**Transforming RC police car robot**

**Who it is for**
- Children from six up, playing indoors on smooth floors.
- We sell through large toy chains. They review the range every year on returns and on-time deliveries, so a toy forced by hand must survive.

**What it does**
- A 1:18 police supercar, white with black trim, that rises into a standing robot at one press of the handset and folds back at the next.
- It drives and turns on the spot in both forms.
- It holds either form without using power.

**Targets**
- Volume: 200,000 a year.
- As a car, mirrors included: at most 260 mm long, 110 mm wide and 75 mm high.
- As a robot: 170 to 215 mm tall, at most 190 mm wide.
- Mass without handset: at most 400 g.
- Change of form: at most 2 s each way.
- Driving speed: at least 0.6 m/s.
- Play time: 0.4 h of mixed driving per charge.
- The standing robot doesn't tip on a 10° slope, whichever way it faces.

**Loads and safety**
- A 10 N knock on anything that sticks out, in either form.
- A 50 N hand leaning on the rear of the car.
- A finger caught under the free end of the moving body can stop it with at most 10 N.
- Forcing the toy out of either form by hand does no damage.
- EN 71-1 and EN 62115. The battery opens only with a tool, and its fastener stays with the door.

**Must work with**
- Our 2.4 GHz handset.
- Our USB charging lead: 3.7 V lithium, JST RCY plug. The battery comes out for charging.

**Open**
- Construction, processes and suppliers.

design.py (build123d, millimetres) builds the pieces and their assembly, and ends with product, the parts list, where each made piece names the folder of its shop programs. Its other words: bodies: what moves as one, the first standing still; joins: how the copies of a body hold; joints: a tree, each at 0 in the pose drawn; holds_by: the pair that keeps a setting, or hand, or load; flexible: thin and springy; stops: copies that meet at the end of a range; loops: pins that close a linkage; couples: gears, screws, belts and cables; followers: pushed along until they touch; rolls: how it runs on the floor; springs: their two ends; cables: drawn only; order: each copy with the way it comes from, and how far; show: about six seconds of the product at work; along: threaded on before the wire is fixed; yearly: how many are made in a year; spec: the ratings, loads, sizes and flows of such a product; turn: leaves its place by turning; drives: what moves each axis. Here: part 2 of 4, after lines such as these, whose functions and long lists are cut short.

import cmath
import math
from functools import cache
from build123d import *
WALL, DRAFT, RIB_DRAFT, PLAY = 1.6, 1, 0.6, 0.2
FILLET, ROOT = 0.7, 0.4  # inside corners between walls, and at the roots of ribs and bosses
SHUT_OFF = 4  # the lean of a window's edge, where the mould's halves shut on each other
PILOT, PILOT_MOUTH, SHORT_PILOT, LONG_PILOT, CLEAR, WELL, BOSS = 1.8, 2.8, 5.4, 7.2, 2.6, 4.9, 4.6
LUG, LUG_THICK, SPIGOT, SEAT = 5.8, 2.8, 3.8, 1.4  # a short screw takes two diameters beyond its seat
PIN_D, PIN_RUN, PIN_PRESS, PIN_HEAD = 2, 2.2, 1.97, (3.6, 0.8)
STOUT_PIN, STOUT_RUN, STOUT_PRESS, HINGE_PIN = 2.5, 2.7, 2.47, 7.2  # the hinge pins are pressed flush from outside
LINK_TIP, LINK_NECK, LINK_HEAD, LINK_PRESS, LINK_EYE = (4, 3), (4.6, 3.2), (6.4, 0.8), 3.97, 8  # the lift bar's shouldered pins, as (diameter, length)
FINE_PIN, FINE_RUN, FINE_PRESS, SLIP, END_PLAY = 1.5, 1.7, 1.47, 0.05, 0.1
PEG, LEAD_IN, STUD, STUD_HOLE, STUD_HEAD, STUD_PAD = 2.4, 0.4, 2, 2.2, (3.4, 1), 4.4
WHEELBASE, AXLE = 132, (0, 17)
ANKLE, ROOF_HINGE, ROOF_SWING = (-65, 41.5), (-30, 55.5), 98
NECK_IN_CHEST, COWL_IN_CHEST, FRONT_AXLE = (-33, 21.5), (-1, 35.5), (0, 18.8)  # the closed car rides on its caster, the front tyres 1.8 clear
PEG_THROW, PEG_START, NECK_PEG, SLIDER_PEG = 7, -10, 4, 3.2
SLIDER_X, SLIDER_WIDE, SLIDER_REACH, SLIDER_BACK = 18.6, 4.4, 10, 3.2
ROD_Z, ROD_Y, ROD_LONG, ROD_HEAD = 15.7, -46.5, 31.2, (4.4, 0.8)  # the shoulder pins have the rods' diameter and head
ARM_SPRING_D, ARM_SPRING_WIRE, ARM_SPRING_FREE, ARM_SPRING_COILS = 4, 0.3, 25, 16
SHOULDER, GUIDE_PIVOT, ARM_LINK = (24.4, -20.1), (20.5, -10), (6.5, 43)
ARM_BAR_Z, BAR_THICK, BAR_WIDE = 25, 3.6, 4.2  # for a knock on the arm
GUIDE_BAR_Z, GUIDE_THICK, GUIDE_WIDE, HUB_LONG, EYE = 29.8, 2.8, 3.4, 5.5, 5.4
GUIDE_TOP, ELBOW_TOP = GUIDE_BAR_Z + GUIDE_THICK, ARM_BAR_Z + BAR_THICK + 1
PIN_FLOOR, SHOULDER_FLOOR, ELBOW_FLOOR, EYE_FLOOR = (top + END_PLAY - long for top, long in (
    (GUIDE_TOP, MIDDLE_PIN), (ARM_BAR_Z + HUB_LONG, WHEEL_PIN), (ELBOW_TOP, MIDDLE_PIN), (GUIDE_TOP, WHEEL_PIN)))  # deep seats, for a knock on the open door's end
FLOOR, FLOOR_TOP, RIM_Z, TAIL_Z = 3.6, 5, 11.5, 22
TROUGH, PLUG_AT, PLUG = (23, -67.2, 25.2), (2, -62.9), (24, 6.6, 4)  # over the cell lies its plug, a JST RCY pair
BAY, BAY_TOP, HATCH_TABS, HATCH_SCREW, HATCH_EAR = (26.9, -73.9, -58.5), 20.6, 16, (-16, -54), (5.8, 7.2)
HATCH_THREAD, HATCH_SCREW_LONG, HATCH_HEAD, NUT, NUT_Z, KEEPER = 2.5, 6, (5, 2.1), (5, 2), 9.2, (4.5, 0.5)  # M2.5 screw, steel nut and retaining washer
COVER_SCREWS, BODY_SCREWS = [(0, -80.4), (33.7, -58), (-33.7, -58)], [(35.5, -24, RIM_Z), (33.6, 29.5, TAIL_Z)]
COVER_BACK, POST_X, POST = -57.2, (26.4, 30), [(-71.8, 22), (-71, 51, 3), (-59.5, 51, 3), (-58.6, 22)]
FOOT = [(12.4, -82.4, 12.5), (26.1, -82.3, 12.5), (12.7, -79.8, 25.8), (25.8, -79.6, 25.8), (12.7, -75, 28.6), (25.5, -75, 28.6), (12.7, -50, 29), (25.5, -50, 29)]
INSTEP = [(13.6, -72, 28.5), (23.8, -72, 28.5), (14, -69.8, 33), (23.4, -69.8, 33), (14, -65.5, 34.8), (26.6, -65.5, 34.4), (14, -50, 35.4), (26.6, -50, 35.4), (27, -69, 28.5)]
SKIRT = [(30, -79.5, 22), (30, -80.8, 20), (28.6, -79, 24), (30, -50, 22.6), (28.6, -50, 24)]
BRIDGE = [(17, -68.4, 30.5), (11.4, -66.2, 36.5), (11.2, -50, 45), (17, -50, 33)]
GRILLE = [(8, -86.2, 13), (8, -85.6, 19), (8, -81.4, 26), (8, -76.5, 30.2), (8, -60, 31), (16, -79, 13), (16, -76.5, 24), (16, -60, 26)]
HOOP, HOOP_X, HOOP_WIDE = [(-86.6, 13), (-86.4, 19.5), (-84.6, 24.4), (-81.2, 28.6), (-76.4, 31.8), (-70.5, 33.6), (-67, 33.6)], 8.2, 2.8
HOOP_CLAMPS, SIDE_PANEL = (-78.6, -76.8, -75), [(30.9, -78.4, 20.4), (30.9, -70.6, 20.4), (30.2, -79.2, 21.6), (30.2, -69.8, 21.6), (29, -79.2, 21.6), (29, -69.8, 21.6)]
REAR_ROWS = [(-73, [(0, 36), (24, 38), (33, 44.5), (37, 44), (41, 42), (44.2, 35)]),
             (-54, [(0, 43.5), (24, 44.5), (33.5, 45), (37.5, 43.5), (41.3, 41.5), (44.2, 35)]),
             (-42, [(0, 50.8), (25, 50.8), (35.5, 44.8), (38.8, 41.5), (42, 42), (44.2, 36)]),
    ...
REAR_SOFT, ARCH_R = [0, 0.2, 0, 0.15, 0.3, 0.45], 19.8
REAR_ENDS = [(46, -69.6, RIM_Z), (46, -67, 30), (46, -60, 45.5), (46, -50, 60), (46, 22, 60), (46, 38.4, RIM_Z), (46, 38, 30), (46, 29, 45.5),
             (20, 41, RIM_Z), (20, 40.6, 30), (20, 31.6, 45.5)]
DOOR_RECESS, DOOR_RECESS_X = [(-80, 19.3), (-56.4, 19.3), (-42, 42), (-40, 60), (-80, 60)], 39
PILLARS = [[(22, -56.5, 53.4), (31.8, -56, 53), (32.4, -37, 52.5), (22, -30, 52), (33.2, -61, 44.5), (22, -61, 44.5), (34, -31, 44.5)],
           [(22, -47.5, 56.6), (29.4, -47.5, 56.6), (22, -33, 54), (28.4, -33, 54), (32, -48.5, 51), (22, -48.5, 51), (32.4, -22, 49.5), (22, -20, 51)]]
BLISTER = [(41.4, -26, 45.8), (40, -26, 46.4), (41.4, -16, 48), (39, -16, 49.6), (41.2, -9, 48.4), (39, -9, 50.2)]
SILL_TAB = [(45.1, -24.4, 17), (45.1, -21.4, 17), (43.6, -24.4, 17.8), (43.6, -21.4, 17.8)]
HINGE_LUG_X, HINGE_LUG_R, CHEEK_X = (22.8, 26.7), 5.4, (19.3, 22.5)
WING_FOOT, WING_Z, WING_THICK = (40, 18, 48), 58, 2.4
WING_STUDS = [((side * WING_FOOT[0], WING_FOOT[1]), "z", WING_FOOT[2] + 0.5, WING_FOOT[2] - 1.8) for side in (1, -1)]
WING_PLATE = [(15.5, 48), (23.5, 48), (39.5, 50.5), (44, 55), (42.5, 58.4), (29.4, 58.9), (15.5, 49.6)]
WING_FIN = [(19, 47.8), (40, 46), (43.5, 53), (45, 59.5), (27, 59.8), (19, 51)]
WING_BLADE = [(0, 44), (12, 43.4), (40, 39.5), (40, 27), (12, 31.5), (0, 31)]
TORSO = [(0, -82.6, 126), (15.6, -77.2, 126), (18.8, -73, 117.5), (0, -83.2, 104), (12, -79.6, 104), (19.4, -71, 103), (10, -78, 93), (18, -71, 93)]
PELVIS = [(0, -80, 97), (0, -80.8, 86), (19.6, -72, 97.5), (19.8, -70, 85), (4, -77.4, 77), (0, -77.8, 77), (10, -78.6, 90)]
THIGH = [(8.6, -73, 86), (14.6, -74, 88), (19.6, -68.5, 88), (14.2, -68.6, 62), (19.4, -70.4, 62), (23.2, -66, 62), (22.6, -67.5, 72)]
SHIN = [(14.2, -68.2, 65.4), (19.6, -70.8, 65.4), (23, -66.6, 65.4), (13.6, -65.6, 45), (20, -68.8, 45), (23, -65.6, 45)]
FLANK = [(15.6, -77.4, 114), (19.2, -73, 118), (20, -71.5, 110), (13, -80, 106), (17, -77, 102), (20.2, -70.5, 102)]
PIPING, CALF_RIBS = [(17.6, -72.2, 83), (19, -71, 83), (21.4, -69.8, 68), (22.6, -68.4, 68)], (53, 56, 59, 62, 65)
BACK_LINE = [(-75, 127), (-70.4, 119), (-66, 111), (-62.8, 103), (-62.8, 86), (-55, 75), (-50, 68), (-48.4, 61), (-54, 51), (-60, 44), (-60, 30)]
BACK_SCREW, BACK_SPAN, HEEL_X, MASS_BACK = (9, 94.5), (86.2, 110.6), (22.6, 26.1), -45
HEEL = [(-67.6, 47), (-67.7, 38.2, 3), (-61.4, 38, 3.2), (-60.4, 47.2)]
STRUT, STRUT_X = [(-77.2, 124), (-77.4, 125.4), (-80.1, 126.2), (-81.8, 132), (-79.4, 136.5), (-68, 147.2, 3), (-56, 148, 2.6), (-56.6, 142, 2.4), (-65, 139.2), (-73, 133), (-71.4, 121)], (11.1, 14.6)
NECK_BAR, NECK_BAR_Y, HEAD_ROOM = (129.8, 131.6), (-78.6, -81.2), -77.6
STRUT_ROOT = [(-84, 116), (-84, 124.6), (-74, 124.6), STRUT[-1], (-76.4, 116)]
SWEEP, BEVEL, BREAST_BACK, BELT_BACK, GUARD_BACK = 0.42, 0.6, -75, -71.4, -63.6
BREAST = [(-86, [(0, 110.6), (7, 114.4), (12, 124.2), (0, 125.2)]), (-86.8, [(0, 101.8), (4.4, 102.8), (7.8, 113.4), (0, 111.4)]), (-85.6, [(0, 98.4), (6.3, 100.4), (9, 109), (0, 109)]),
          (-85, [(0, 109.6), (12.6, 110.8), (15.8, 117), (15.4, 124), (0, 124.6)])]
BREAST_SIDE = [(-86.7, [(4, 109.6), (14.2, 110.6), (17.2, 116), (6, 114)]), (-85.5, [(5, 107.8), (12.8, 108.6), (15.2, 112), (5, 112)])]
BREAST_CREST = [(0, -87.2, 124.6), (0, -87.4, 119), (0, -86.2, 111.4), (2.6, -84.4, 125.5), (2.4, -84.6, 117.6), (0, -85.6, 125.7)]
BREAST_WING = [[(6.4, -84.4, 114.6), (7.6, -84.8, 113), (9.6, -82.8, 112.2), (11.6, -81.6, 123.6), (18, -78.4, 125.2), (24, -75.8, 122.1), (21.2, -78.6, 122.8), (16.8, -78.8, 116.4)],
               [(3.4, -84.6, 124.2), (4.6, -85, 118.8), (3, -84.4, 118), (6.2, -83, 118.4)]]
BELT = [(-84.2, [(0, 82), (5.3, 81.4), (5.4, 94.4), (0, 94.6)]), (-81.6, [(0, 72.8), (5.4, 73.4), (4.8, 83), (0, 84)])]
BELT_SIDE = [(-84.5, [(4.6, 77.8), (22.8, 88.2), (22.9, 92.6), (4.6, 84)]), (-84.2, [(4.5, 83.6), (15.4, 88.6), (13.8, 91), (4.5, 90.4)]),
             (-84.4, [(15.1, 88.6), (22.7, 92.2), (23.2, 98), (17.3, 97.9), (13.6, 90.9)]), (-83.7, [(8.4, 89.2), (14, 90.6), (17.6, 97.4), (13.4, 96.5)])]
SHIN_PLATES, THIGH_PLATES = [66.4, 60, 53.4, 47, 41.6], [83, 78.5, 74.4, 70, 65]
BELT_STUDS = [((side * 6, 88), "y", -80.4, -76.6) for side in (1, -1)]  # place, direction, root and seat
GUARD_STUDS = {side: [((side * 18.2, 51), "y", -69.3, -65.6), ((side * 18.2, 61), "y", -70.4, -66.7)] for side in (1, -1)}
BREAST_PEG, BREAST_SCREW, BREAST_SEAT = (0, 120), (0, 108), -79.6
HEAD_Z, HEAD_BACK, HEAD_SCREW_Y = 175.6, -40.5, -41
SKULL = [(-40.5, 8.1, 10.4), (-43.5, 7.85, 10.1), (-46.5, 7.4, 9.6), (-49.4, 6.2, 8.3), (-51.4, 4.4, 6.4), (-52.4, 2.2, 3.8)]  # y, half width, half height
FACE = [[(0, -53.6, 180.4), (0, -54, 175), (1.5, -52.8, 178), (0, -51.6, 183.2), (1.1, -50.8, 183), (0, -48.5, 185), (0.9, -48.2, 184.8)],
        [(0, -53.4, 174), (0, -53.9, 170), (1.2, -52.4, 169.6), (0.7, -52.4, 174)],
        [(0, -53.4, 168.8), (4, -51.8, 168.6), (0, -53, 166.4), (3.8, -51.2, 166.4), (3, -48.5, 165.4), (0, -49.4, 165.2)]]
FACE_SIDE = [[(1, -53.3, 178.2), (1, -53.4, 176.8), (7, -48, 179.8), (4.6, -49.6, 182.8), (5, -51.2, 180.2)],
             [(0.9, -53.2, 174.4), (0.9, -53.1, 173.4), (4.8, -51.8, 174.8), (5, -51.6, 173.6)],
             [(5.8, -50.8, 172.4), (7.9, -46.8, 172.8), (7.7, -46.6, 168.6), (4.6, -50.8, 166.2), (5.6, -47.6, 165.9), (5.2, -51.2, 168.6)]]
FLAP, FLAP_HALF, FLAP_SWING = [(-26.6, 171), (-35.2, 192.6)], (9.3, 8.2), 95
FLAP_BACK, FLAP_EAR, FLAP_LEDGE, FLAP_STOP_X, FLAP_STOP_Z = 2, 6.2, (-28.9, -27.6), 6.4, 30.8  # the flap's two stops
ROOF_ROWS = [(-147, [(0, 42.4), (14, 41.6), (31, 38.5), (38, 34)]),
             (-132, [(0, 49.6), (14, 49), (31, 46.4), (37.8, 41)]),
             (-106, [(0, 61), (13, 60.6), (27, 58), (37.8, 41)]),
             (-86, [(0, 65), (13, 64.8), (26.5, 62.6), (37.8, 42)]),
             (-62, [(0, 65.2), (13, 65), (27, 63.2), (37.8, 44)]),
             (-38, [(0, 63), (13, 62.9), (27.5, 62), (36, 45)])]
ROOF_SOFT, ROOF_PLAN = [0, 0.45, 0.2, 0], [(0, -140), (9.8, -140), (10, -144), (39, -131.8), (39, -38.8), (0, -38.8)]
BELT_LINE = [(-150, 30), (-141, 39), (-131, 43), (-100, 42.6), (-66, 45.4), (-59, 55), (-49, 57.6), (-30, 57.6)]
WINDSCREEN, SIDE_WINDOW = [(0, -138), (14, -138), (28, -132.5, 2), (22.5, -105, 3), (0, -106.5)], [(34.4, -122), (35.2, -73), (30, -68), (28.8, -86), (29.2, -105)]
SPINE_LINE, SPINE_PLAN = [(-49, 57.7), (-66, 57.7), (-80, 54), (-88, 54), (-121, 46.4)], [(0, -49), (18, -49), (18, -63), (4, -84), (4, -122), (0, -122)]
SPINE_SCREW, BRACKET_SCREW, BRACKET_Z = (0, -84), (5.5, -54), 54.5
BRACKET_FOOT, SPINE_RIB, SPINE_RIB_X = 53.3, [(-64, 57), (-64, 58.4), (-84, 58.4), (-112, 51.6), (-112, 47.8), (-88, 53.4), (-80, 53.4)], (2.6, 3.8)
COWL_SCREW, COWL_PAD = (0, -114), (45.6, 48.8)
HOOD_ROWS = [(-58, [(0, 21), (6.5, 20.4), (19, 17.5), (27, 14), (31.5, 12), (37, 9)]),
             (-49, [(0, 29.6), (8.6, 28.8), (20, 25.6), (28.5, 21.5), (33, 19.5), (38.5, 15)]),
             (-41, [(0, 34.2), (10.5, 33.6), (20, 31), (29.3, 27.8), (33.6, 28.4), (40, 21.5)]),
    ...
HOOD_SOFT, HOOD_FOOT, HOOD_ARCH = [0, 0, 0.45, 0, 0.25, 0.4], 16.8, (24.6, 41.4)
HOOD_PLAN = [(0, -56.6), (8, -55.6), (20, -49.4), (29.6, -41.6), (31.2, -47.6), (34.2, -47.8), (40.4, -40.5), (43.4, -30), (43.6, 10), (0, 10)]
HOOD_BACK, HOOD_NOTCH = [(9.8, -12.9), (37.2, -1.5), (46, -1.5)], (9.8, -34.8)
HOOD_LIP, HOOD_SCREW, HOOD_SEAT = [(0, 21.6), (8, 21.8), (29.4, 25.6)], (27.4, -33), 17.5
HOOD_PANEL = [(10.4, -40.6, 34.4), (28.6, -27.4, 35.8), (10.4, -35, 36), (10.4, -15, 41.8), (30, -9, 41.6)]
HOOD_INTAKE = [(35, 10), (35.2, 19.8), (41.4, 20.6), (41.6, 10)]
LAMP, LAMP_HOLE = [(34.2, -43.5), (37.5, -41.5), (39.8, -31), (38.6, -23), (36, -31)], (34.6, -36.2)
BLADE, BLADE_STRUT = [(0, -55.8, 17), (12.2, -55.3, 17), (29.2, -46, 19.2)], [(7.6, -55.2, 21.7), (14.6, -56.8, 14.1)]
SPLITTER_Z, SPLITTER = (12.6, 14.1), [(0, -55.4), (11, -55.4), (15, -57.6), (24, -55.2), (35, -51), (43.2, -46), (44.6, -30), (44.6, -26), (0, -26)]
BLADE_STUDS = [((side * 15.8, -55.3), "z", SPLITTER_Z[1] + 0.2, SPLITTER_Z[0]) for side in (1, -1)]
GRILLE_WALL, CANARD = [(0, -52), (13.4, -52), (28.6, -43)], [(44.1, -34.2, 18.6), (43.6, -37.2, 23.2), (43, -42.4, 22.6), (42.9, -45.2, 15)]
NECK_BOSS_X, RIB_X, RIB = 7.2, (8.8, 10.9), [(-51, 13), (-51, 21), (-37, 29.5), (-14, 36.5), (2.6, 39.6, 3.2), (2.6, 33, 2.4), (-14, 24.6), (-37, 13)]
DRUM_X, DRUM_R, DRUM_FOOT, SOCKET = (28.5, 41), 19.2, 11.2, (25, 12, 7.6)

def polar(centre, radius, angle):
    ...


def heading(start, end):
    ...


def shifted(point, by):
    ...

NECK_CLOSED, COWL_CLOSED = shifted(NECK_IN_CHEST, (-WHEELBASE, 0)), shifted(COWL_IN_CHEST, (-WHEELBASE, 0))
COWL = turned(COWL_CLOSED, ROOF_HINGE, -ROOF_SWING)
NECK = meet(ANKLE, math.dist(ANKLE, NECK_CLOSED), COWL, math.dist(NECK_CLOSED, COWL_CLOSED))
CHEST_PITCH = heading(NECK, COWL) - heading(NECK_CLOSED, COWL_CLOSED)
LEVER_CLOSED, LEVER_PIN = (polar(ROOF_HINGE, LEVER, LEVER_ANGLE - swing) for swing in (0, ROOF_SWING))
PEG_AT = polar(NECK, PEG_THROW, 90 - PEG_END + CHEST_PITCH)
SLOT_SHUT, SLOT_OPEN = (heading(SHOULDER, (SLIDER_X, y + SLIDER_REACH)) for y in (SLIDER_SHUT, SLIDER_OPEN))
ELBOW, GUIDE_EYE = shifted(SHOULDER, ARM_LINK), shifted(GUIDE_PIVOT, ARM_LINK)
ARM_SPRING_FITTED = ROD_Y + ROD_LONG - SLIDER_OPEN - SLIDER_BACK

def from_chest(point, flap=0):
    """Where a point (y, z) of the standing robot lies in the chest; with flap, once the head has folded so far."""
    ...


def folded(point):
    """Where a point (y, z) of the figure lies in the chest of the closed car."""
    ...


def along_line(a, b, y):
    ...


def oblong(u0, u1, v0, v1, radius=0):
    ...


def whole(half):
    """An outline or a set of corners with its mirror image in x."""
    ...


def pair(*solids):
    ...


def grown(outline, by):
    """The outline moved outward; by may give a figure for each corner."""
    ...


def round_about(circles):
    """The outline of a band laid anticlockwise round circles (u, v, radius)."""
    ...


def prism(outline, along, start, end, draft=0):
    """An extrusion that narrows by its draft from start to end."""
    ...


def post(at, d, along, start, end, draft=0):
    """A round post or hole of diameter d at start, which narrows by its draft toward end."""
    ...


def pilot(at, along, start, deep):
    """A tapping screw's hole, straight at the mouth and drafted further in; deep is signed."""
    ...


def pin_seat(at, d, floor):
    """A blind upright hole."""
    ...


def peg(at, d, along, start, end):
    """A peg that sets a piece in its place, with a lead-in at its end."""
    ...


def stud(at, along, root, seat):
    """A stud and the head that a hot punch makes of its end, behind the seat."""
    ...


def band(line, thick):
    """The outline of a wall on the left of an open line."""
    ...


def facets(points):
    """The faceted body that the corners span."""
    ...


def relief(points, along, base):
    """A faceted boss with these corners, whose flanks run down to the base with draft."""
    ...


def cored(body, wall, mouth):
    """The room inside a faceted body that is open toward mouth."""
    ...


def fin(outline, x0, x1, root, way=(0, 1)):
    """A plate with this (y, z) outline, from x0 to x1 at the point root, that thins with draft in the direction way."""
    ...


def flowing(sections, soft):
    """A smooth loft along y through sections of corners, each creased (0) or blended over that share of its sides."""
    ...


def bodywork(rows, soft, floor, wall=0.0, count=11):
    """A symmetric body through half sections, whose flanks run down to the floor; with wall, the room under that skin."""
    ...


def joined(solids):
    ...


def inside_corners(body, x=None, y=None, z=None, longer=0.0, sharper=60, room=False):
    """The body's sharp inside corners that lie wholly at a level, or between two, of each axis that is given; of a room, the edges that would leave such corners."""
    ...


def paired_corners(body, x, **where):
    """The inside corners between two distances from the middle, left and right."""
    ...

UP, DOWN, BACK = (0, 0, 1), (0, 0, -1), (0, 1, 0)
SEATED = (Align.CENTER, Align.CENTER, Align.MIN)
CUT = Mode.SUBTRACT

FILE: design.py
def make_battery_hatch():
    """Two tabs hook over the floor and one captive screw holds its ear."""
    x, y = HATCH_SCREW
    with BuildPart() as hatch:
        with BuildSketch(Plane.XY.offset(FLOOR)):
            with Locations((0, (BAY[1] + BAY[2] - 0.7) / 2)):
                RectangleRounded(2 * (BAY[0] - PLAY), BAY[2] - BAY[1] + 0.7 - 2 * PLAY, 0.6)
        extrude(amount=FLOOR_TOP - FLOOR)
        add(pair(prism([(BAY[1] - 2.6, 5.1), (BAY[1] - 2.6, 6.3), (BAY[1] + 2, 6.3), (BAY[1] + 2, 4.5), (BAY[1] - 0.5, 4.5), (BAY[1] - 0.5, 5.1)], "x", HATCH_TABS - 2, HATCH_TABS + 2)))
        add(prism([(BAY[2] - 1.7, 4.5), (BAY[2] - 1.7, HATCH_EAR[1]), (y + 2.6, HATCH_EAR[1]), (y + 2.6, HATCH_EAR[0]), (BAY[2] - PLAY, HATCH_EAR[0]), (BAY[2] - PLAY, 4.5)], "x", x - 2.8, x + 2.8))
        add(post(HATCH_SCREW, HATCH_THREAD + 0.4, "z", 5, 8), mode=CUT)
    return hatch.part


@cache
def feet(wall=0.0):
    masses = [*pair(*(cored(relief(mass, "z", RIM_Z), wall, DOWN) for mass in (FOOT, INSTEP))), *(cored(relief(whole(mass), "z", RIM_Z), wall, DOWN) for mass in (SKIRT, BRIDGE, GRILLE))]
    return joined(masses)


def make_base_cover():
    middle = (FOOT[2][0] + FOOT[3][0]) / 2
    with BuildPart() as cover:
        add(feet())
        # two hoops with clamps on them and slats between them; a bar over a half moon on each foot and a panel on its side; a badge and studs on each instep
        add(pair(relief([(HOOP_X + side * HOOP_WIDE / 2, *p) for p in HOOP for side in (-1, 1)], "z", RIM_Z)))
        for y in HOOP_CLAMPS:
            crest = [along_line(*(HOOP[3:5] if at < HOOP[4][0] else HOOP[4:6]), at) for at in (y, y + 1.1)]
            add(pair(relief([(HOOP_X + side * (HOOP_WIDE / 2 + 0.3), at, z + 0.45) for at, z in crest for side in (-1, 1)], "z", 26)))
        add(pair(relief(SIDE_PANEL, "z", RIM_Z), relief([(middle + side * 4.2, y, z) for side in (-1, 1) for y, z in ((-81.7, 23.4), (-79, 24))], "z", RIM_Z + 2)))
        add([relief(whole([(HOOP_X, y, z), (HOOP_X, y + 2.5, z + 0.2)]), "z", RIM_Z + 1) for y, z in ((-85.4, 20.8), (-84.2, 22.8), (-83, 24.8), (-81.6, 26.9), (-79.6, 28.7), (-77.6, 30.4))])
        moon = [(middle + 5.4 * math.cos(math.radians(a)), -81.3 - 1.3 * math.sin(math.radians(a)), 22.8 - 5.6 * math.sin(math.radians(a))) for a in range(0, 181, 30)]
        add(pair(relief([*moon, (middle - 5.4, -79, 23), (middle + 5.4, -79, 23)], "z", RIM_Z + 1),
                 *(relief([(x, y + dy, z) for x in (13.4, 25) for dy in (0, 1.6)], "z", 24) for y, z in ((-78.6, 27.4), (-76.4, 28.7))),
                 relief([(16.4, -70.8, 32.4), (21, -70.8, 32.4), (18.7, -72, 29.6), (18.7, -69.4, 32.6)], "z", 27),
                 *(post((x, y), 1.3, "z", 32, z, DRAFT) for y, z in ((-68.8, 33.9), (-66.9, 34.6)) for x in (15.8, 18.2, 20.6))))
        add(relief(whole([(3, -70.4, 31.2), (1.6, -69, 34), (3, -66.5, 33)]), "z", 29))
        add(pair(fin(POST, *POST_X, POST[0])))
        add(prism(oblong(-40, 40, COVER_BACK, 0), "z", 0, 60, RIB_DRAFT), mode=CUT)
        add([feet(WALL), prism(oblong(-TROUGH[0], TROUGH[0], TROUGH[1] - WALL, COVER_BACK), "z", RIM_Z, TROUGH[2] + WALL, DRAFT)], mode=CUT)
        add([post(COVER_SCREWS[0], BOSS - 0.3, "z", RIM_Z, 26, -RIB_DRAFT) & feet(WALL / 2), *(post(at, BOSS, "z", RIM_Z, RIM_Z + 7, DRAFT) for at in COVER_SCREWS[1:])])
        add(pair(prism(oblong(29.4, 33, -59.6, -58), "z", RIM_Z, RIM_Z + 6, DRAFT)))
        add([*(pilot(at, "z", RIM_Z, SHORT_PILOT) for at in COVER_SCREWS), post(ANKLE, STOUT_PRESS, "x", -40, 40)], mode=CUT)
    return cover.part


@cache
def rear_form(wall=0.0):
    recess = prism(grown(DOOR_RECESS, wall), "x", 20, 60) & prism([(DOOR_RECESS_X + 0.4 - wall, 0), (DOOR_RECESS_X - 0.6 - wall, 70), (70, 70), (70, 0)], "y", -90, 0)
    body = bodywork(REAR_ROWS, REAR_SOFT, RIM_Z - 1, wall, 13) & cored(facets(whole(REAR_ENDS)), wall, DOWN)
    return body.cut(*pair(recess)).fuse(*pair(*(cored(relief(block, "z", 30), wall, DOWN) for block in PILLARS)))


REAR_TAIL = [(29.5, 0), (32, RIM_Z), (36.4, TAIL_Z + 1), (60, TAIL_Z + 1), (60, 0)]
# open in front for the base cover, the legs and the cheeks of the roof bracket
REAR_FRONT = [(CHEEK_X[0] - 0.5, -53.6), (CHEEK_X[0] - 0.5, -23.5), (HINGE_LUG_X[0], -23.5), (HINGE_LUG_X[0], -35.6), (HINGE_LUG_X[1] + 0.2, -35.6), (HINGE_LUG_X[1] + 0.2, -56.6),
              (30.8, -56.6), (35.6, -61.5), (36.2, -90)]


@cache
def rear_outside():
    hinge_y, hinge_z = ROOF_HINGE
    lug = [(hinge_y - HINGE_LUG_R, 51.4), (hinge_y - HINGE_LUG_R + 0.2, hinge_z + 6.2, 5), (hinge_y + HINGE_LUG_R, hinge_z + 6.2, 5), (hinge_y + HINGE_LUG_R + 1.5, 51.4)]
    with BuildPart() as body:
        add(rear_form())
        fillet(paired_corners(body.part, (DOOR_RECESS_X - 1, DOOR_RECESS_X + 1), y=(DOOR_RECESS[1][0], -40), z=(DOOR_RECESS[1][1], 45)), ROOT)
        # a blister on each fender, a tab ahead of each wheel, a rib in each door's recess, the sills, the wing's feet
        add(pair(relief(BLISTER, "z", 42), relief(SILL_TAB, "z", RIM_Z)))
        add(pair(relief([(39.7, -60.5, 41), (39.7, -66, 30), (40.3, -63.5, 30), (39.8, -58, 37), (37.6, -60, 42), (37.6, -66, 30)], "z", 18),
                 relief([(45.2, -66, 13), (45.2, -28, 13), (44, -68.4, 15.4), (44, -24, 15.4)], "z", RIM_Z), post(WING_FOOT, STUD_PAD + 1.8, "z", 38, WING_FOOT[2], DRAFT)))
        add([prism(grown(whole(REAR_FRONT), -0.5), "z", 10, 70, -RIB_DRAFT), *pair(prism(oblong(40.5, 43, -72, -68.8), "z", 14, 25, -DRAFT))], mode=CUT)
        add(pair(fin(lug, *HINGE_LUG_X, (hinge_y, 52))))
        add(pair(post(WING_FOOT, STUD_HOLE, "z", WING_STUDS[0][3] - 0.5, 60), prism(oblong(38, 42, 12.6, 23), "z", WING_FOOT[2], 52)), mode=CUT)
    return body.part


@cache
def rear_inside():
    """The room round the four screw bosses, the wheel arches, the gap for the chassis's tail and the seats of the wing's studs."""
    crown, lean = AXLE[1] + ARCH_R, math.tan(math.radians(SHUT_OFF))
    arch = whole([(ARCH_R + (AXLE[1] + 5) * lean, 0), (ARCH_R - (ARCH_R - 5) * lean, crown, ARCH_R - 0.4)])  # its sides lean for the mould
    room = rear_form(WALL).solid()
    room = room.fillet(ROOT, [*paired_corners(room, (33, 44), y=(-70, -41), room=True), *paired_corners(room, (39, 42), y=(30, 40), z=(TAIL_Z, 42), room=True)])
    room = room.cut(*(post(at, BOSS - 0.5, "z", at[2], 52, -RIB_DRAFT) for at in whole(BODY_SCREWS)))
    return [*room.solids(), *pair(prism(arch, "x", 36, 60)), prism(REAR_TAIL, "x", -60, 60), *(pilot(at, "z", at[2], LONG_PILOT) for at in whole(BODY_SCREWS)),
            *(post(at, STUD_PAD - 0.3, "z", 36, seat, RIB_DRAFT) for at, _, _, seat in WING_STUDS)]


def make_rear_body():
    with BuildPart() as body:
        add(rear_outside())
        add(rear_inside(), mode=CUT)
        add(post(ROOF_HINGE, STOUT_PRESS, "x", -HINGE_LUG_X[1] - 0.1, HINGE_LUG_X[1] + 0.1), mode=CUT)
    return body.part


def make_wing():
    x = WING_FOOT[0]
    with BuildPart() as wing:
        with BuildSketch(Plane.XY.offset(WING_Z - WING_THICK)):
            Polygon(*whole(WING_BLADE)[::-1], align=None)
        extrude(amount=WING_THICK)
        add([*pair(fin(WING_PLATE, x - 1.4, x + 1.4, (0, WING_Z), (0, -1))), fin(WING_FIN, -1, 1, (0, WING_Z), (0, -1))])
        add([solid for each in WING_STUDS for solid in stud(*each)])
    return wing.part


# ================================================================ figure
@cache
def figure_form(wall=0.0, radius=0.0):
    """Torso, pelvis, thighs and shins; with wall, the room in them, its corners rounded by radius."""
    masses = [cored(relief(mass, "y", MASS_BACK), wall, BACK) for mass in (whole(TORSO), whole(PELVIS), THIGH, SHIN)]
    if radius:
        crease = inside_corners(masses[-1], x=(SHIN[1][0] - WALL / 2, SHIN[4][0]), longer=2, room=True)  # the studs' pads stand in it
        masses = [room.fillet(radius, [edge for edge in inside_corners(room, sharper=angle, room=True) if edge.center().Y < MASS_BACK - 1 and edge not in crease])
                  for room, angle in zip(masses, (41, 35, 35, 60))]
    return joined([*masses[:2], *pair(*masses[2:])])


@cache
def figure_skin():
    """The figure with its flanks, the piping on its thighs, and the thighs blended into the pelvis."""
    skin = figure_form().fuse(*pair(relief(FLANK, "y", -60), relief(PIPING, "y", -60))).solid()
    return skin.fillet(ROOT, paired_corners(skin, (9, 11), y=(-73, MASS_BACK), z=(78, 81), longer=10))


def behind(line):
    """All that lies behind a line (y, z) that runs downward."""
    return [*line, (0, line[-1][1]), (0, line[0][1])]


def make_figure():
    studs = [*BELT_STUDS, *GUARD_STUDS[1], *GUARD_STUDS[-1]]
    with BuildPart() as figure:
        add(figure_skin())
        # ribs on the calves
        add(pair(*(relief([(22, -63, z - 0.8), (22, -63, z + 0.8), (24, -62, z - 0.5), (24, -62, z + 0.5)], "y", MASS_BACK) for z in CALF_RIBS)))
        add(prism(behind(BACK_LINE), "x", -40, 40), mode=CUT)
        add(figure_form(WALL, ROOT), mode=CUT)
        add(prism(oblong(-STRUT_X[0] - 0.1, STRUT_X[0] + 0.1, 115, 130), "y", HEAD_ROOM, -50, -DRAFT), mode=CUT)  # room for the folded head
        # the neck: two struts with a bar between them, each with the peg that works its arm
        add([*pair(fin(STRUT, *STRUT_X, (-56, 135), (-1, 0)), post(PEG_AT, NECK_PEG, "x", STRUT_X[1] - 0.5, SLIDER_X + SLIDER_WIDE / 2)),
             prism(oblong(-12, 12, *NECK_BAR), "y", *NECK_BAR_Y)])
        add(pair(fin(STRUT_ROOT, *STRUT_X, (-56, 135), (-1, 0)) & figure_form(WALL / 2)))
        add(pair(fin(HEEL, *HEEL_X, HEEL[-1], (-1, 0))))
        add([post(at, BOSS - 0.3, "y", BACK_LINE[4][0], -85, -RIB_DRAFT) & figure_form(WALL / 2) for at in whole([BACK_SCREW])])
        # seats for the studs of belt and leg guards, the cup for the breastplate's boss and the hole that sets its peg
        add([post(at, STUD_PAD, "y", seat, root, -RIB_DRAFT) & figure_form(WALL / 2) for at, _, root, seat in studs])
        add(post(BREAST_SCREW, BOSS + 3, "y", -84, BREAST_SEAT + SEAT, DRAFT) & figure_form(WALL / 2))
        add([post(BREAST_SCREW, BOSS + 0.2, "y", -84, BREAST_SEAT, DRAFT), post(BREAST_SCREW, CLEAR, "y", -84, -70), post(BREAST_PEG, PEG + 2 * SLIP, "y", -90, -70)], mode=CUT)
        add([*(pilot(at, "y", BACK_LINE[4][0], -LONG_PILOT) for at in whole([BACK_SCREW])), *(post(at, STUD_HOLE, "y", -90, seat + 1) for at, _, _, seat in studs),
             *pair(post(ANKLE, STOUT_RUN, "x", 21, 30)), post(NECK, STOUT_PRESS, "x", -16, 16)], mode=CUT)
    return figure.part


def make_back_cover():
    with BuildPart() as cover:
        add(prism(band(BACK_LINE[2:5], WALL), "x", -25, 25))
        add(prism(oblong(-18.6, 18.6, *BACK_SPAN, 3), "y", -67, -55, DRAFT), mode=Mode.INTERSECT)
        add([post(at, CLEAR, "y", -70, -55) for at in whole([BACK_SCREW])], mode=CUT)
    return cover.part


def plate(nose, outline, back):
    """An armour plate, bevelled all round."""
    return relief([(x, nose + SWEEP * abs(x) + sunk, z) for sunk, edge in ((BEVEL, outline), (0, grown(outline, -BEVEL))) for x, z, *_ in edge], "y", back)


@cache
def breast_form():
    return joined([*(plate(nose, whole(half), BREAST_BACK) for nose, half in BREAST), relief(whole(BREAST_CREST), "y", BREAST_BACK),
                   *pair(*(plate(*side, BREAST_BACK) for side in BREAST_SIDE), *(relief(wing, "y", BREAST_BACK) for wing in BREAST_WING))])


@cache
def guard_form():
    """Overlapping plates down the left thigh and shin, and the oval pad at the ankle."""
    plates = []
    for top, low in zip(SHIN_PLATES, SHIN_PLATES[1:]):
        section = lambda z, out: [(12.4 - (66 - z) * 0.02 - out / 2, -69.2 + (66 - z) * 0.11 - out, z), (19.8, -72.4 + (66 - z) * 0.09 - out, z), (24.2 + out / 2, -67.8 + (66 - z) * 0.04 - out, z)]
        plates.append(relief([*section(top + 0.1, -0.5), *section(top - 0.6, 0.1), *section(low + 0.5, 0.3), *section(low - 0.1, -0.4)], "y", GUARD_BACK))
    for top, low in zip(THIGH_PLATES, THIGH_PLATES[1:]):
        section = lambda z, out: [(12 - (z - 66) * 0.23, -70.4 - (z - 66) * 0.23 - out, z), (17.4 - (z - 66) * 0.25, -72.4 - (z - 66) * 0.19 - out, z + 0.5), (19.8 - (z - 66) * 0.27, -72.2 - (z - 66) * 0.18 - out, z + 1)]
        plates.append(relief([*section(top + 0.1, -0.4), *section(top - 0.7, 0.3), *section(low + 0.5, 0.6), *section(low - 0.1, -0.3)], "y", -68.4))
    pad = [(23.2 + 1.4 * math.cos(math.radians(a)), -70.4 + 1.2 * math.cos(math.radians(a)), 47.4 + math.copysign(3, 180 - a) + 2 * math.sin(math.radians(a))) for a in range(15, 360, 30)]
    return joined([*plates, relief(pad, "y", -67)]) - prism([(5, 35), (30, 35), (30, 47.3), (19.6, 47.3), (19.6, 45.4), (5, 45.4)], "y", HEEL[0][0] - 0.3, -50, -DRAFT)


def armour(form, studs=()):
    """A plate that lies on the figure."""
    with BuildPart() as piece:
        add(form)
        add(figure_skin(), mode=CUT)
        for each in studs:
            add(stud(*each))
    return piece.part


def make_breastplate():
    with BuildPart() as breastplate:
        add(armour(breast_form()))
        add([peg(BREAST_PEG, PEG, "y", -83.1, BREAST_SEAT), post(BREAST_SCREW, BOSS - 0.1, "y", -83.6, BREAST_SEAT, DRAFT)])
        add(pilot(BREAST_SCREW, "y", BREAST_SEAT, -SHORT_PILOT), mode=CUT)
    return breastplate.part


def make_belt():
    form = joined([*(plate(nose, whole(half), BELT_BACK - 5) for nose, half in BELT), *pair(*(plate(*side, BELT_BACK) for side in BELT_SIDE))])
    return armour(form - joined(pair(guard_form())), BELT_STUDS)


@cache
def make_left_leg_guard():
    return armour(guard_form(), GUARD_STUDS[1])


def make_right_leg_guard():
    return mirror(make_left_leg_guard(), Plane.YZ)


def skull(wall=0.0):
    rows = [(y + (wall * k / (len(SKULL) - 1) if k else wall / 4), wide - wall * (1 - 0.1 * k), high - wall * (1 - 0.1 * k)) for k, (y, wide, high) in enumerate(SKULL)]
    return flowing([(y, [(0, HEAD_Z + 1.06 * h), (0.98 * w, HEAD_Z + 0.72 * h), (1.02 * w, HEAD_Z - 0.66 * h), (0.4 * w, HEAD_Z - h), (-0.4 * w, HEAD_Z - h), (-1.02 * w, HEAD_Z - 0.66 * h), (-0.98 * w, HEAD_Z + 0.72 * h)])
                    for y, w, h in rows], [0.45] * 7)


def make_head():
    with BuildPart() as head:
        add(skull())
        # crest, nose and chin; brows, eyes and cheek guards; ears and neck
        add([*(relief(whole(mass), "y", HEAD_BACK - 0.2) for mass in FACE), *pair(*(relief(mass, "y", HEAD_BACK - 0.3) for mass in FACE_SIDE))])
        add([*pair(relief([(7, -45, 173.5), (7, -45, 178), (8.3, -44, 174.5), (8.3, -44, 177)], "y", HEAD_BACK - 0.4)), relief(whole([(3.4, -46, 168), (3, -45, 162.5)]), "y", HEAD_BACK - 1)])
        add(skull(WALL - 0.2), mode=CUT)
        add(post((0, HEAD_Z), BOSS - 0.3, "y", HEAD_SCREW_Y, -51.6, -RIB_DRAFT))
        add([prism(oblong(-0.6, 0.6, HEAD_Z + low, HEAD_Z + 4), "y", HEAD_SCREW_Y, y, draft) for low, y, draft in ((2, -51.2, -RIB_DRAFT), (3.1, HEAD_SCREW_Y + 0.6, 0))])  # rib and key
        add(pilot((0, HEAD_Z), "y", HEAD_SCREW_Y, -LONG_PILOT), mode=CUT)
    return head.part


# the spine's beam bears on the flap's tail, which stands at this angle from the cowl pin
TAIL_ANGLE, TAIL_REACH = 28 - ROOF_SWING, 12.5
WEB_ANGLE = heading(COWL, shifted(FLAP[0], (-0.1, 0.1)))

def make_head_flap():
    ((low_y, low_z), (_, top_z)), hub = FLAP, RIB_X[0] - 0.2
    ear = band([COWL, polar(COWL, FLAP_EAR, WEB_ANGLE)], 1.8)
    with BuildPart() as flap:
        add(prism(band(FLAP, WALL), "x", -12, 12))
        add(prism(whole([(FLAP_HALF[0], low_z - 2), (FLAP_HALF[0] - 0.6, 180.6), (FLAP_HALF[0], 180.9), (FLAP_HALF[1], top_z - 0.4, 1.4)]), "y", -26, -40, RIB_DRAFT), mode=Mode.INTERSECT)
        # web, knuckle and tail
        add([fin([COWL, (low_y - 0.1, low_z + 0.1), (low_y - 1.9, low_z + 1.6), shifted(COWL, (-1.6, 0.8))], -5, 5, FLAP[0], (-1, 0)),
             fin(band([COWL, polar(COWL, TAIL_REACH, TAIL_ANGLE)], -2.6), -4, 4, COWL, (-1, 0)), fin(round_about([(*polar(COWL, 0.1, a), 2.9) for a in (0, 120, 240)]), -hub, hub, COWL, (-1, 0))])
        add(fin(ear, PLAY - hub, hub - PLAY, COWL, (-1, 0)))  # its ears meet the frame's horns when the head tips back
        add(fin([(low_y - 1.4, low_z + 1.2), (HEAD_SCREW_Y + 2, low_z + 1.2), shifted(COWL, (1.6, 4.1))], -0.8, 0.8, FLAP[0], (-1, 0)))  # a gusset under the head's boss
        add(prism(oblong(-4.4, 4.4, COWL[1] - PIN_RUN / 2 - 0.05, COWL[1] + PIN_RUN / 2 + 0.05), "y", COWL[0] + 0.1, COWL[0] - 5, -DRAFT), mode=CUT)
        add(post((0, HEAD_Z), WELL + 2.8, "y", -27, HEAD_SCREW_Y, DRAFT) - prism(behind([shifted(p, (-0.8, 0)) for p in FLAP[::-1]]), "x", -9, 9))
        add([post((0, HEAD_Z), WELL + 0.3, "y", -26, HEAD_SCREW_Y + SEAT, DRAFT), post((0, HEAD_Z), CLEAR, "y", -30, -45), post(COWL, PIN_RUN, "x", -10, 10),
             prism(oblong(-0.7, 0.7, HEAD_Z + 2.9, HEAD_Z + 5), "y", HEAD_SCREW_Y + 0.7, HEAD_SCREW_Y - 1)], mode=CUT)
    return flap.part


# ================================================================ roof
@cache
def roof_form(wall=0.0):
    return bodywork(ROOF_ROWS, ROOF_SOFT, 30, wall)


@cache
def roof_outside():
    with BuildPart() as roof:
        add(roof_form())
        add(relief(whole([(4.4, -84, 66), (5, -70, 66.2), (3, -56, 65.2), (3.4, -88, 64.8)]), "z", 63))  # air scoop
        add(prism(whole(ROOF_PLAN[1:-1]), "z", 38, 70, RIB_DRAFT), mode=Mode.INTERSECT)
        # windscreen and side windows, sunk into the skin
        add([pane - roof_form(0.4) for pane in (prism(whole(WINDSCREEN[1:-1]), "z", 40, 70, -DRAFT), *pair(prism(SIDE_WINDOW, "z", 40, 70, -DRAFT)))], mode=CUT)
    return roof.part


@cache
def roof_inside():
    """The room round the bosses for spine and bracket, the rails that stand on the bracket's cheeks, the louvres and two stubs; all under the belt line."""
    seats = [(SPINE_SCREW, SPINE_LINE[2][1]), (COWL_SCREW, COWL_PAD[1]), *((at, SPINE_LINE[0][1]) for at in whole([BRACKET_SCREW]))]
    louvres = [prism(oblong(9, 17, y, y + 1.2), "z", 58, 66) - roof_form(WALL + 0.9) for y in (-98, -95.4, -92.8, -90.2)]
    rail = prism(oblong(sum(CHEEK_X) / 2 - 0.5, sum(CHEEK_X) / 2 + 0.5, -62.6, -44.4), "z", SPINE_LINE[0][1], 66, -RIB_DRAFT)
    room = roof_form(WALL + 0.1).cut(*(post(at, BOSS - 0.2, "z", z, 70, -DRAFT) for at, z in seats), *pair(*louvres, rail, post((25, -66), 4, "z", 58.5, 66, -DRAFT)))
    return [*room.solids(), prism([*BELT_LINE, (-30, 20), (-150, 20)], "x", -45, 45), *(pilot(at, "z", z, LONG_PILOT if at == SPINE_SCREW else SHORT_PILOT) for at, z in seats)]


def make_roof():
    with BuildPart() as roof:
        add(roof_outside())
        add(roof_inside(), mode=CUT)
    return roof.part


BEAM_ANGLE = TAIL_ANGLE + ROOF_SWING
BEAM = [*(polar(COWL_CLOSED, r, BEAM_ANGLE) for r in (9, 15)), shifted(SPINE_LINE[-1], (4, -0.2)), shifted(SPINE_LINE[-1], (-0.4, -0.1)), polar(COWL_CLOSED, 9.4, BEAM_ANGLE + 13)]


def make_roof_spine():
    with BuildPart() as spine:
        add(prism(band(SPINE_LINE, WALL), "x", -20, 20))
        add(prism(whole(SPINE_PLAN[1:-1]), "z", 58, 40, RIB_DRAFT), mode=Mode.INTERSECT)
        add([post(SPINE_SCREW, 9.6, "z", SPINE_LINE[2][1] - WALL, SPINE_LINE[2][1]) & prism(oblong(-6, 6, -88, -80), "z", 40, 60), fin([(-88.2, 53.4), (-111, 48.2), (-111, 45.7), (-89, 50.4)], -0.7, 0.7, SPINE_LINE[3], (0.2, -1))])
        add(prism(oblong(-4.6, 4.6, COWL_SCREW[1] - 4.6, COWL_SCREW[1] + 3.6, 1), "z", *COWL_PAD, RIB_DRAFT))
        add(pair(fin(SPINE_RIB, *SPINE_RIB_X, SPINE_RIB[4])))
        # the beam that lifts the head flap, and the knuckles of the cowl hinge
        add(fin(BEAM, -STRUT_X[1] + 0.4, STRUT_X[1] - 0.4, BEAM[0]))
        knuckle = round_about([(*polar(COWL_CLOSED, 13, BEAM_ANGLE + 7), 1.9), (*polar(COWL_CLOSED, 1, 120), 2.6), (*polar(COWL_CLOSED, 1, -90), 2.6)])
        add(pair(fin(knuckle, *STRUT_X, shifted(COWL_CLOSED, (0, -3.6)), (-0.55, 0.83))))
        add([post(COWL_CLOSED, PIN_RUN, "x", -16, 16), *(post(at, CLEAR, "z", 45, 60) for at in (SPINE_SCREW, COWL_SCREW, *whole([BRACKET_SCREW])))], mode=CUT)
    return spine.part


CHEEK = [(-63, SPINE_LINE[0][1]), (-63, BRACKET_FOOT - 0.3), (-52, 51, 10), (*shifted(LEVER_CLOSED, (-2.2, -5.8)), 3.8), (*shifted(LEVER_CLOSED, (5.2, -2)), 3.8),
         (*shifted(ROOF_HINGE, (5.8, 3.6)), 3.3), (-40, BRACKET_Z + 4), (-44, SPINE_LINE[0][1])]


def make_roof_bracket():
    """Its screws draw both cheeks against the roof's rails, so that the lever's moment passes straight into the roof."""
    with BuildPart() as bracket:
        add(prism(oblong(-26, 26, -63, -44, 1), "z", BRACKET_FOOT, BRACKET_Z + WALL))
        add(pair(fin(CHEEK, *CHEEK_X, (ROOF_HINGE[0], BRACKET_Z + 4), (0, -1)), prism(oblong(24.4, 25.8, -61.8, -50), "z", BRACKET_Z + 1, BRACKET_Z + 4.4, DRAFT)))
        add([post(ROOF_HINGE, STOUT_RUN, "x", -30, 30), post(LEVER_CLOSED, LINK_PRESS, "x", 0, 30)], mode=CUT)
        add([post(at, d, "z", 45, top) for at in whole([BRACKET_SCREW]) for d, top in ((CLEAR, 60), (WELL, BRACKET_Z))], mode=CUT)
    return bracket.part


# ================================================================ chest
@cache
def hood_form(wall=0.0):
    return bodywork(HOOD_ROWS, HOOD_SOFT, 5, wall) & prism(grown(whole(HOOD_PLAN[1:-1] + HOOD_PLAN[:0]) + HOOD_PLAN[:1], -wall), "z", HOOD_FOOT - wall, 50, DRAFT * 0.8)


@cache
def hood_outside():
    with BuildPart() as hood:
        add(hood_form())
        add(pair(relief(HOOD_PANEL, "z", 30)))
        add([lamp - bodywork(HOOD_ROWS, HOOD_SOFT, 5, 0.5) for lamp in pair(prism(LAMP, "z", HOOD_FOOT + 2, 45, -DRAFT))], mode=CUT)
        # the cowl with the notch for the head, and a hole in each lamp
        add([prism(grown(whole([HOOD_NOTCH, *HOOD_BACK, (46, 20)]), -0.15), "z", 16, 60, -RIB_DRAFT), *pair(post(LAMP_HOLE, 2.4, "z", 26, 40))], mode=CUT)
    return hood.part


@cache
def hood_inside():
    """The room round the two screw bosses, the mouth, the intakes beside it and the wheel arches."""
    arch = [(-HOOD_ARCH[0] - 0.3, 0), (-HOOD_ARCH[0], HOOD_ARCH[1], HOOD_ARCH[1] - FRONT_AXLE[1]), (20, HOOD_ARCH[1]), (20, 0)]
    room = hood_form(WALL + 0.1).cut(*(post(at, BOSS - 0.2, "z", HOOD_SEAT, 40, -DRAFT) for at in whole([HOOD_SCREW])))
    return [*room.solids(), prism(whole([*HOOD_LIP, (HOOD_LIP[-1][0] + 0.3, 10)]), "y", -60, -38), *pair(prism(arch, "x", 35.4, 50), prism(HOOD_INTAKE, "y", -60, -38)),
            *(pilot(at, "z", HOOD_SEAT, LONG_PILOT) for at in whole([HOOD_SCREW]))]


def make_hood():
    with BuildPart() as hood:
        add(hood_outside())
        add(hood_inside(), mode=CUT)
    return hood.part


def make_grille_blade():
    """The blade across the hood's mouth; its two struts are staked to the splitter and reach up to the lip."""
    with BuildPart() as blade:
        add(pair(*(facets([(x, y + deep, z + high) for x, y, z in ends for deep, highs in ((0, (0.15, 1.25)), (2.4, (0, 1.4))) for high in highs]) for ends in zip(BLADE, BLADE[1:])),
                 facets([(x + wide, y, z) for x, front, z in BLADE_STRUT for y, wides in ((front, (0.1, 2.3)), (front + 2.9, (0, 2.4))) for wide in wides])))
        add(relief(whole([(1, BLADE[0][1] + 0.5, BLADE[0][2] + 3.2), (1, BLADE[0][1] + 1.9, BLADE[0][2] + 3.2)]), "z", BLADE[0][2] + 0.7) & prism(oblong(-0.9, 0.9, 16, 22), "y", -53, -56, RIB_DRAFT))  # the tab in the middle
        add([solid for each in BLADE_STUDS for solid in stud(*each)])
    return blade.part


# each shoulder stands on a brace and a buttress; a cross wall ties the two sides over the neck struts
DECK, BRACE_X, CROSS_WALL, STRUT_ROOM = ARM_BAR_Z - PLAY, (20.9, 23.4), (-43.2, -41.2), 21.2
BRACE = [(-46, 13), (-46, 20), (-43, DECK), (-18.4, DECK), (-18.4, 17), (-26.2, 13)]
BUTTRESS, BUTTRESS_Y = [(22, 13.6), (22, DECK), (27.4, DECK), (37, 15.4), (37, 13.6)], (-28.2, -26.2)
TIE, RAM_HOLE = [(21, -19), (24.2, -19), (24.2, -13.4), (22.6, -9.8), (21, -11.6)], 3.4
# a cheek inside each slider takes its side thrust; the closed arm climbs a ledge and is pressed against a buffer
SLIDER_CHEEK, SLIDER_CHEEK_Z = [(14.9, -23), (15.9, -23), (16.3, -21.6), (16.3, -13.9), (22, -13.9), (22, -11), (14.9, -11)], 21.4
LEDGE, LEDGE_TOP, LEDGE_FOOT = (27.9, 34.3, -28.2, -15.6), [(20, 11.28), (30.5, 11.28), (35, 8.7)], 8.2
BUFFER = (23.6, SOCKET[0] + 0.7, -18.6, -14.6)


def chest_stops():
    """The left half of each: for the standing figure's strut, the closed figure's back, the closed flap (on a gusset) and the raised flap."""
    toe, knee = (from_chest(shifted(corner, (-0.02, 0))) for corner in STRUT[3:5])
    edge = [along_line(toe[::-1], knee[::-1], z)[::-1] for z in (SPLITTER_Z[0], SPLITTER_Z[1] + 1)]
    back = [folded(p) for p in band(BACK_LINE[2:4], WALL + 0.03)[2:]]
    plate = [from_chest(p, FLAP_SWING) for p in band(FLAP, WALL + 0.02)[2:]]
    horn = [polar(COWL_IN_CHEST, r, WEB_ANGLE - CHEST_PITCH - FLAP_BACK - turn) for r, turn in ((3.3, 0), (FLAP_EAR, 0), (FLAP_EAR, 20), (3.5, 42))]
    return [prism([*edge, shifted(edge[1], (-0.1, 0.6)), (-51, edge[1][1] + 0.6), (-51, edge[0][1])], "x", RIB_X[1] - 0.5, STRUT_X[1] + 0.4),
            prism(oblong(STRUT_X[1] + 0.3, SLIDER_X - 2, -49.5, -46.6), "z", SPLITTER_Z[1] - 0.5, edge[1][1] + 1),
            prism([along_line(*back, -0.2), along_line(*back, 2), (2.1, 34), (-0.4, 34)], "x", RIB_X[0] + 0.3, RIB_X[1] - 0.3),
            fin([*(along_line(*plate, y) for y in FLAP_LEDGE), (FLAP_LEDGE[1] + 0.1, FLAP_STOP_Z), (FLAP_LEDGE[0] - 0.1, FLAP_STOP_Z)], FLAP_STOP_X, HOOD_NOTCH[0] - PLAY, (0, FLAP_STOP_Z)),
            facets([*((x, y, FLAP_STOP_Z) for x in (FLAP_STOP_X, RIB_X[0] + 0.5) for y in (FLAP_LEDGE[0] - 0.1, FLAP_LEDGE[1] + 0.1)),
                    *((x, *along_line(*RIB[-2:], y)) for x in (RIB_X[0] + 0.1, RIB_X[0] + 0.5) for y in (FLAP_LEDGE[0] - 0.3, FLAP_LEDGE[1] + 0.3))]),
            fin(horn, FLAP_STOP_X, RIB_X[1] - 0.3, COWL_IN_CHEST)]


def make_chest_frame():
    low, high = SPLITTER_Z
    gap, (neck_y, neck_z) = SLIDER_WIDE / 2 + PLAY / 2, NECK_IN_CHEST
    ledge = prism(oblong(*LEDGE), "z", high - 0.5, LEDGE_FOOT, DRAFT) - prism([*LEDGE_TOP, (35, high), (20, high)], "y", SPLITTER[-1][1], 0)
    window = prism([(RIB_X[1] + 0.04, low), (STRUT_X[1] + 0.28, low), (STRUT_X[1] + 0.18, STRUT_ROOM), (RIB_X[1] + 0.14, STRUT_ROOM)], "y", -50, -30)
    jambs = prism(oblong(RIB_X[1] - 0.5, STRUT_X[1] + 1, *CROSS_WALL), "z", STRUT_ROOM + 0.5, high - 0.5, -SHUT_OFF)
    with BuildPart() as frame:
        with BuildSketch(Plane.XY.offset(low)):
            Polygon(*whole(SPLITTER), align=None)
            # slots for the neck struts and the sliders
            for half in (oblong(RIB_X[1], STRUT_X[1] + 0.3, -49.6, 0), oblong(STRUT_X[1], SLIDER_X + gap, -41, 0), oblong(0, RIB_X[1], -37, 0)):
                for side in (1, -1):
                    Polygon(*[(side * x, y) for x, y, _ in half][::side], align=None, mode=CUT)
        extrude(amount=high - low)
        add(prism(band(whole(GRILLE_WALL[::-1])[::-1], WALL), "z", high - 0.5, 21.4, RIB_DRAFT))
        add(pair(relief([*CANARD, *((x - 1.3, y, z) for x, y, z in CANARD)], "z", low), relief([(27, -49.6, 16.2), (28.6, -46.6, 16.5), (34.4, -49, 16.2), (39.6, -43.4, 16.2), (37, -42.4, 16.5)], "z", high - 0.5)))
        # ribs for the two hinges; brace, posts and rod seat for each arm; wells for the hood's screws
        add(pair(fin(RIB, *RIB_X, RIB[-1], (-0.45, 0.89)), fin(BRACE, *BRACE_X, (0, high)),
                 prism([(SLIDER_X - 2.6, -48.6), (SLIDER_X + 2.8, -46.7), (SLIDER_X + 2.8, -41), (SLIDER_X - 2.6, -41)], "z", high - 0.5, ROD_Z + 2.7, DRAFT),
                 prism(BUTTRESS, "y", *BUTTRESS_Y) & prism(oblong(20, 40, *BUTTRESS_Y), "z", low, DECK + 1, RIB_DRAFT),
                 fin([(BUTTRESS_Y[1] - 0.5, 14), (BUTTRESS_Y[1] - 0.5, DECK), (SHOULDER[1] - 1.2, DECK), (SHOULDER[1] - 1.2, 18.4), (BUTTRESS_Y[1], 14)], 24.8, 26.6, (0, 14)), prism(TIE, "z", 19.4, DECK, RIB_DRAFT),
                 post(SHOULDER, EYE, "z", SHOULDER_FLOOR - 1, DECK, RIB_DRAFT), post(GUIDE_PIVOT, EYE - 0.3, "z", PIN_FLOOR - 0.9, GUIDE_TOP - HUB_LONG - PLAY, DRAFT),
                 post(HOOD_SCREW, WELL + 2.6, "z", high - 0.5, HOOD_SEAT, DRAFT), prism(oblong(BRACE_X[1] - 1, HOOD_SCREW[0], HOOD_SCREW[1] - 2.4, HOOD_SCREW[1] + 2.4), "z", high - 0.5, HOOD_SEAT, DRAFT)))
        add([wall.cut(*pair(window)) for wall in (prism(oblong(-BRACE_X[1] + 0.6, BRACE_X[1] - 0.6, *CROSS_WALL), "z", high - 0.5, DECK, RIB_DRAFT), *pair(jambs))])
        add(pair(prism(SLIDER_CHEEK, "z", SLIDER_CHEEK_Z, DECK, RIB_DRAFT), ledge, prism(oblong(*BUFFER), "z", 19.4, DECK, RIB_DRAFT), *chest_stops()))
        fillet(inside_corners(frame.part, x=(-RIB_X[0] - PLAY, RIB_X[0] + PLAY), y=(RIB[0][0], RIB[2][0] + 0.5), z=(high, DECK)), FILLET)
        fillet([*inside_corners(frame.part, x=(-40, 40), y=(-53, -42), z=high, longer=7.3), *paired_corners(frame.part, LEDGE[:2], y=(LEDGE[2] - PLAY, LEDGE[2] + PLAY), z=low),
                *paired_corners(frame.part, (BRACE_X[1] - PLAY, 38), y=(-45, BUTTRESS_Y[0] + PLAY), z=(high, DECK))], ROOT)
        add([*pair(pin_seat(SHOULDER, STOUT_PRESS, SHOULDER_FLOOR), pin_seat(GUIDE_PIVOT, PIN_PRESS, PIN_FLOOR), post((SLIDER_X, ROD_Z), STOUT_PRESS, "y", ROD_Y, -40),
                   post(HOOD_SCREW, WELL, "z", low, HOOD_SEAT - SEAT, DRAFT), post(HOOD_SCREW, CLEAR, "z", low, 20), post(BLADE_STUDS[0][0], STUD_HOLE, "z", low, high)),
             post(COWL_IN_CHEST, PIN_PRESS, "x", 0, -16), post(COWL_IN_CHEST, PIN_RUN, "x", 0, 16)], mode=CUT)
        # each neck pin runs in a boss on the rib; the ram that presses it passes through the brace
        boss = [*(along_line(*RIB[-2:], neck_y + side * 2.9) for side in (-1, 1)), *((neck_y + side * 2.75, neck_z + 2.8) for side in (1, -1))]
        add(pair(fin(boss, NECK_BOSS_X, RIB_X[0] + 0.5, RIB[-1])))
        add(pair(post(NECK_IN_CHEST, STOUT_RUN, "x", NECK_BOSS_X - 1, STRUT_X[0]), post(NECK_IN_CHEST, RAM_HOLE, "x", SLIDER_X, BRACE_X[1] + 1)), mode=CUT)
    return frame.part


# ================================================================ arms
def make_slider():
    """Drawn about the middle of its fork, which takes the neck's peg; its own peg turns the arm bar."""
    gap, top = NECK_PEG / 2 + PLAY / 2, ARM_BAR_Z - PLAY
    with BuildPart() as slider:
        with BuildSketch(Plane.YZ):
            Polygon((-6, 12.8), (SLIDER_BACK, 12.8), (SLIDER_BACK, 17.9), (5, 19), (SLIDER_REACH + 1.8, 21.6), (SLIDER_REACH + 1.8, top), (gap + 2.4, top), (gap + 1.6, 29.6),
                    (-gap - 1.4, 29.6), (-6, 22), align=None)
            with Locations((0, 30)):
                SlotCenterToCenter(18.8, 2 * gap, rotation=90, mode=CUT)
        extrude(amount=SLIDER_WIDE / 2, both=True)
        with Locations((0, SLIDER_REACH, top)):
            Cylinder(SLIDER_PEG / 2, BAR_THICK + PLAY, align=SEATED)
        add(post((0, ROD_Z), STOUT_RUN, "y", -7, 4), mode=CUT)
    return slider.part


def coil(d, wire, long):
    """The coils are drawn as the tube that they fill"""
    with BuildPart() as spring:
        Cylinder(d / 2, long, align=SEATED)
        Hole(d / 2 - wire)
    return spring.part


def make_arm_spring():
    return coil(ARM_SPRING_D, ARM_SPRING_WIRE, ARM_SPRING_FITTED)


@cache
def make_left_arm_bar():
    slot = [polar(SHOULDER, r, SLOT_SHUT) for r in (SHOULDER[0] - SLIDER_X - 0.2, 7.4)]
    with BuildPart() as bar:
        with BuildSketch(Plane.XY.offset(ARM_BAR_Z)):
            with BuildLine():
                Polyline(SHOULDER, (25.6, -8), (25.9, 18.4), ELBOW)
            trace(line_width=BAR_WIDE)
            with Locations(ELBOW):
                Circle(EYE / 2)
            with Locations((25.6, -8), (25.9, 18.4)):
                Circle(BAR_WIDE / 2)
            add(Pos(polar(SHOULDER, 3.7, SLOT_SHUT)) * SlotCenterToCenter(7.4, SLIDER_PEG + 3.2, rotation=SLOT_SHUT, mode=Mode.PRIVATE))
            add(Pos((Vector(slot[0]) + Vector(slot[1])) / 2) * SlotCenterToCenter(math.dist(*slot), SLIDER_PEG + PLAY, rotation=SLOT_SHUT, mode=Mode.PRIVATE), mode=CUT)
        extrude(amount=BAR_THICK)
        with Locations((*SHOULDER, ARM_BAR_Z + BAR_THICK)):
            Cylinder(EYE / 2, HUB_LONG - BAR_THICK, align=SEATED)
        add(post(ELBOW, EYE - 1.2, "z", ARM_BAR_Z + 1, ELBOW_TOP))
        add([post(at, d, "z", 20, 40) for at, d in ((SHOULDER, STOUT_RUN), (ELBOW, PIN_RUN))], mode=CUT)
    return bar.part


def make_right_arm_bar():
    return mirror(make_left_arm_bar(), Plane.YZ)


def make_guide_bar():
    """Along x from its pivot on the chest."""
    long = math.hypot(*ARM_LINK)
    with BuildPart() as bar:
        with BuildSketch(Plane.XY.offset(GUIDE_BAR_Z)):
            Rectangle(long, GUIDE_WIDE, align=(Align.MIN, Align.CENTER))
        extrude(amount=GUIDE_THICK)
        add([post((0, 0), EYE - 0.4, "z", GUIDE_TOP, GUIDE_TOP - HUB_LONG, RIB_DRAFT), post((long, 0), EYE, "z", GUIDE_TOP, ARM_BAR_Z, RIB_DRAFT)])
        add([post((x, 0), PIN_RUN, "z", 20, 40) for x in (0, long)], mode=CUT)
    return bar.part
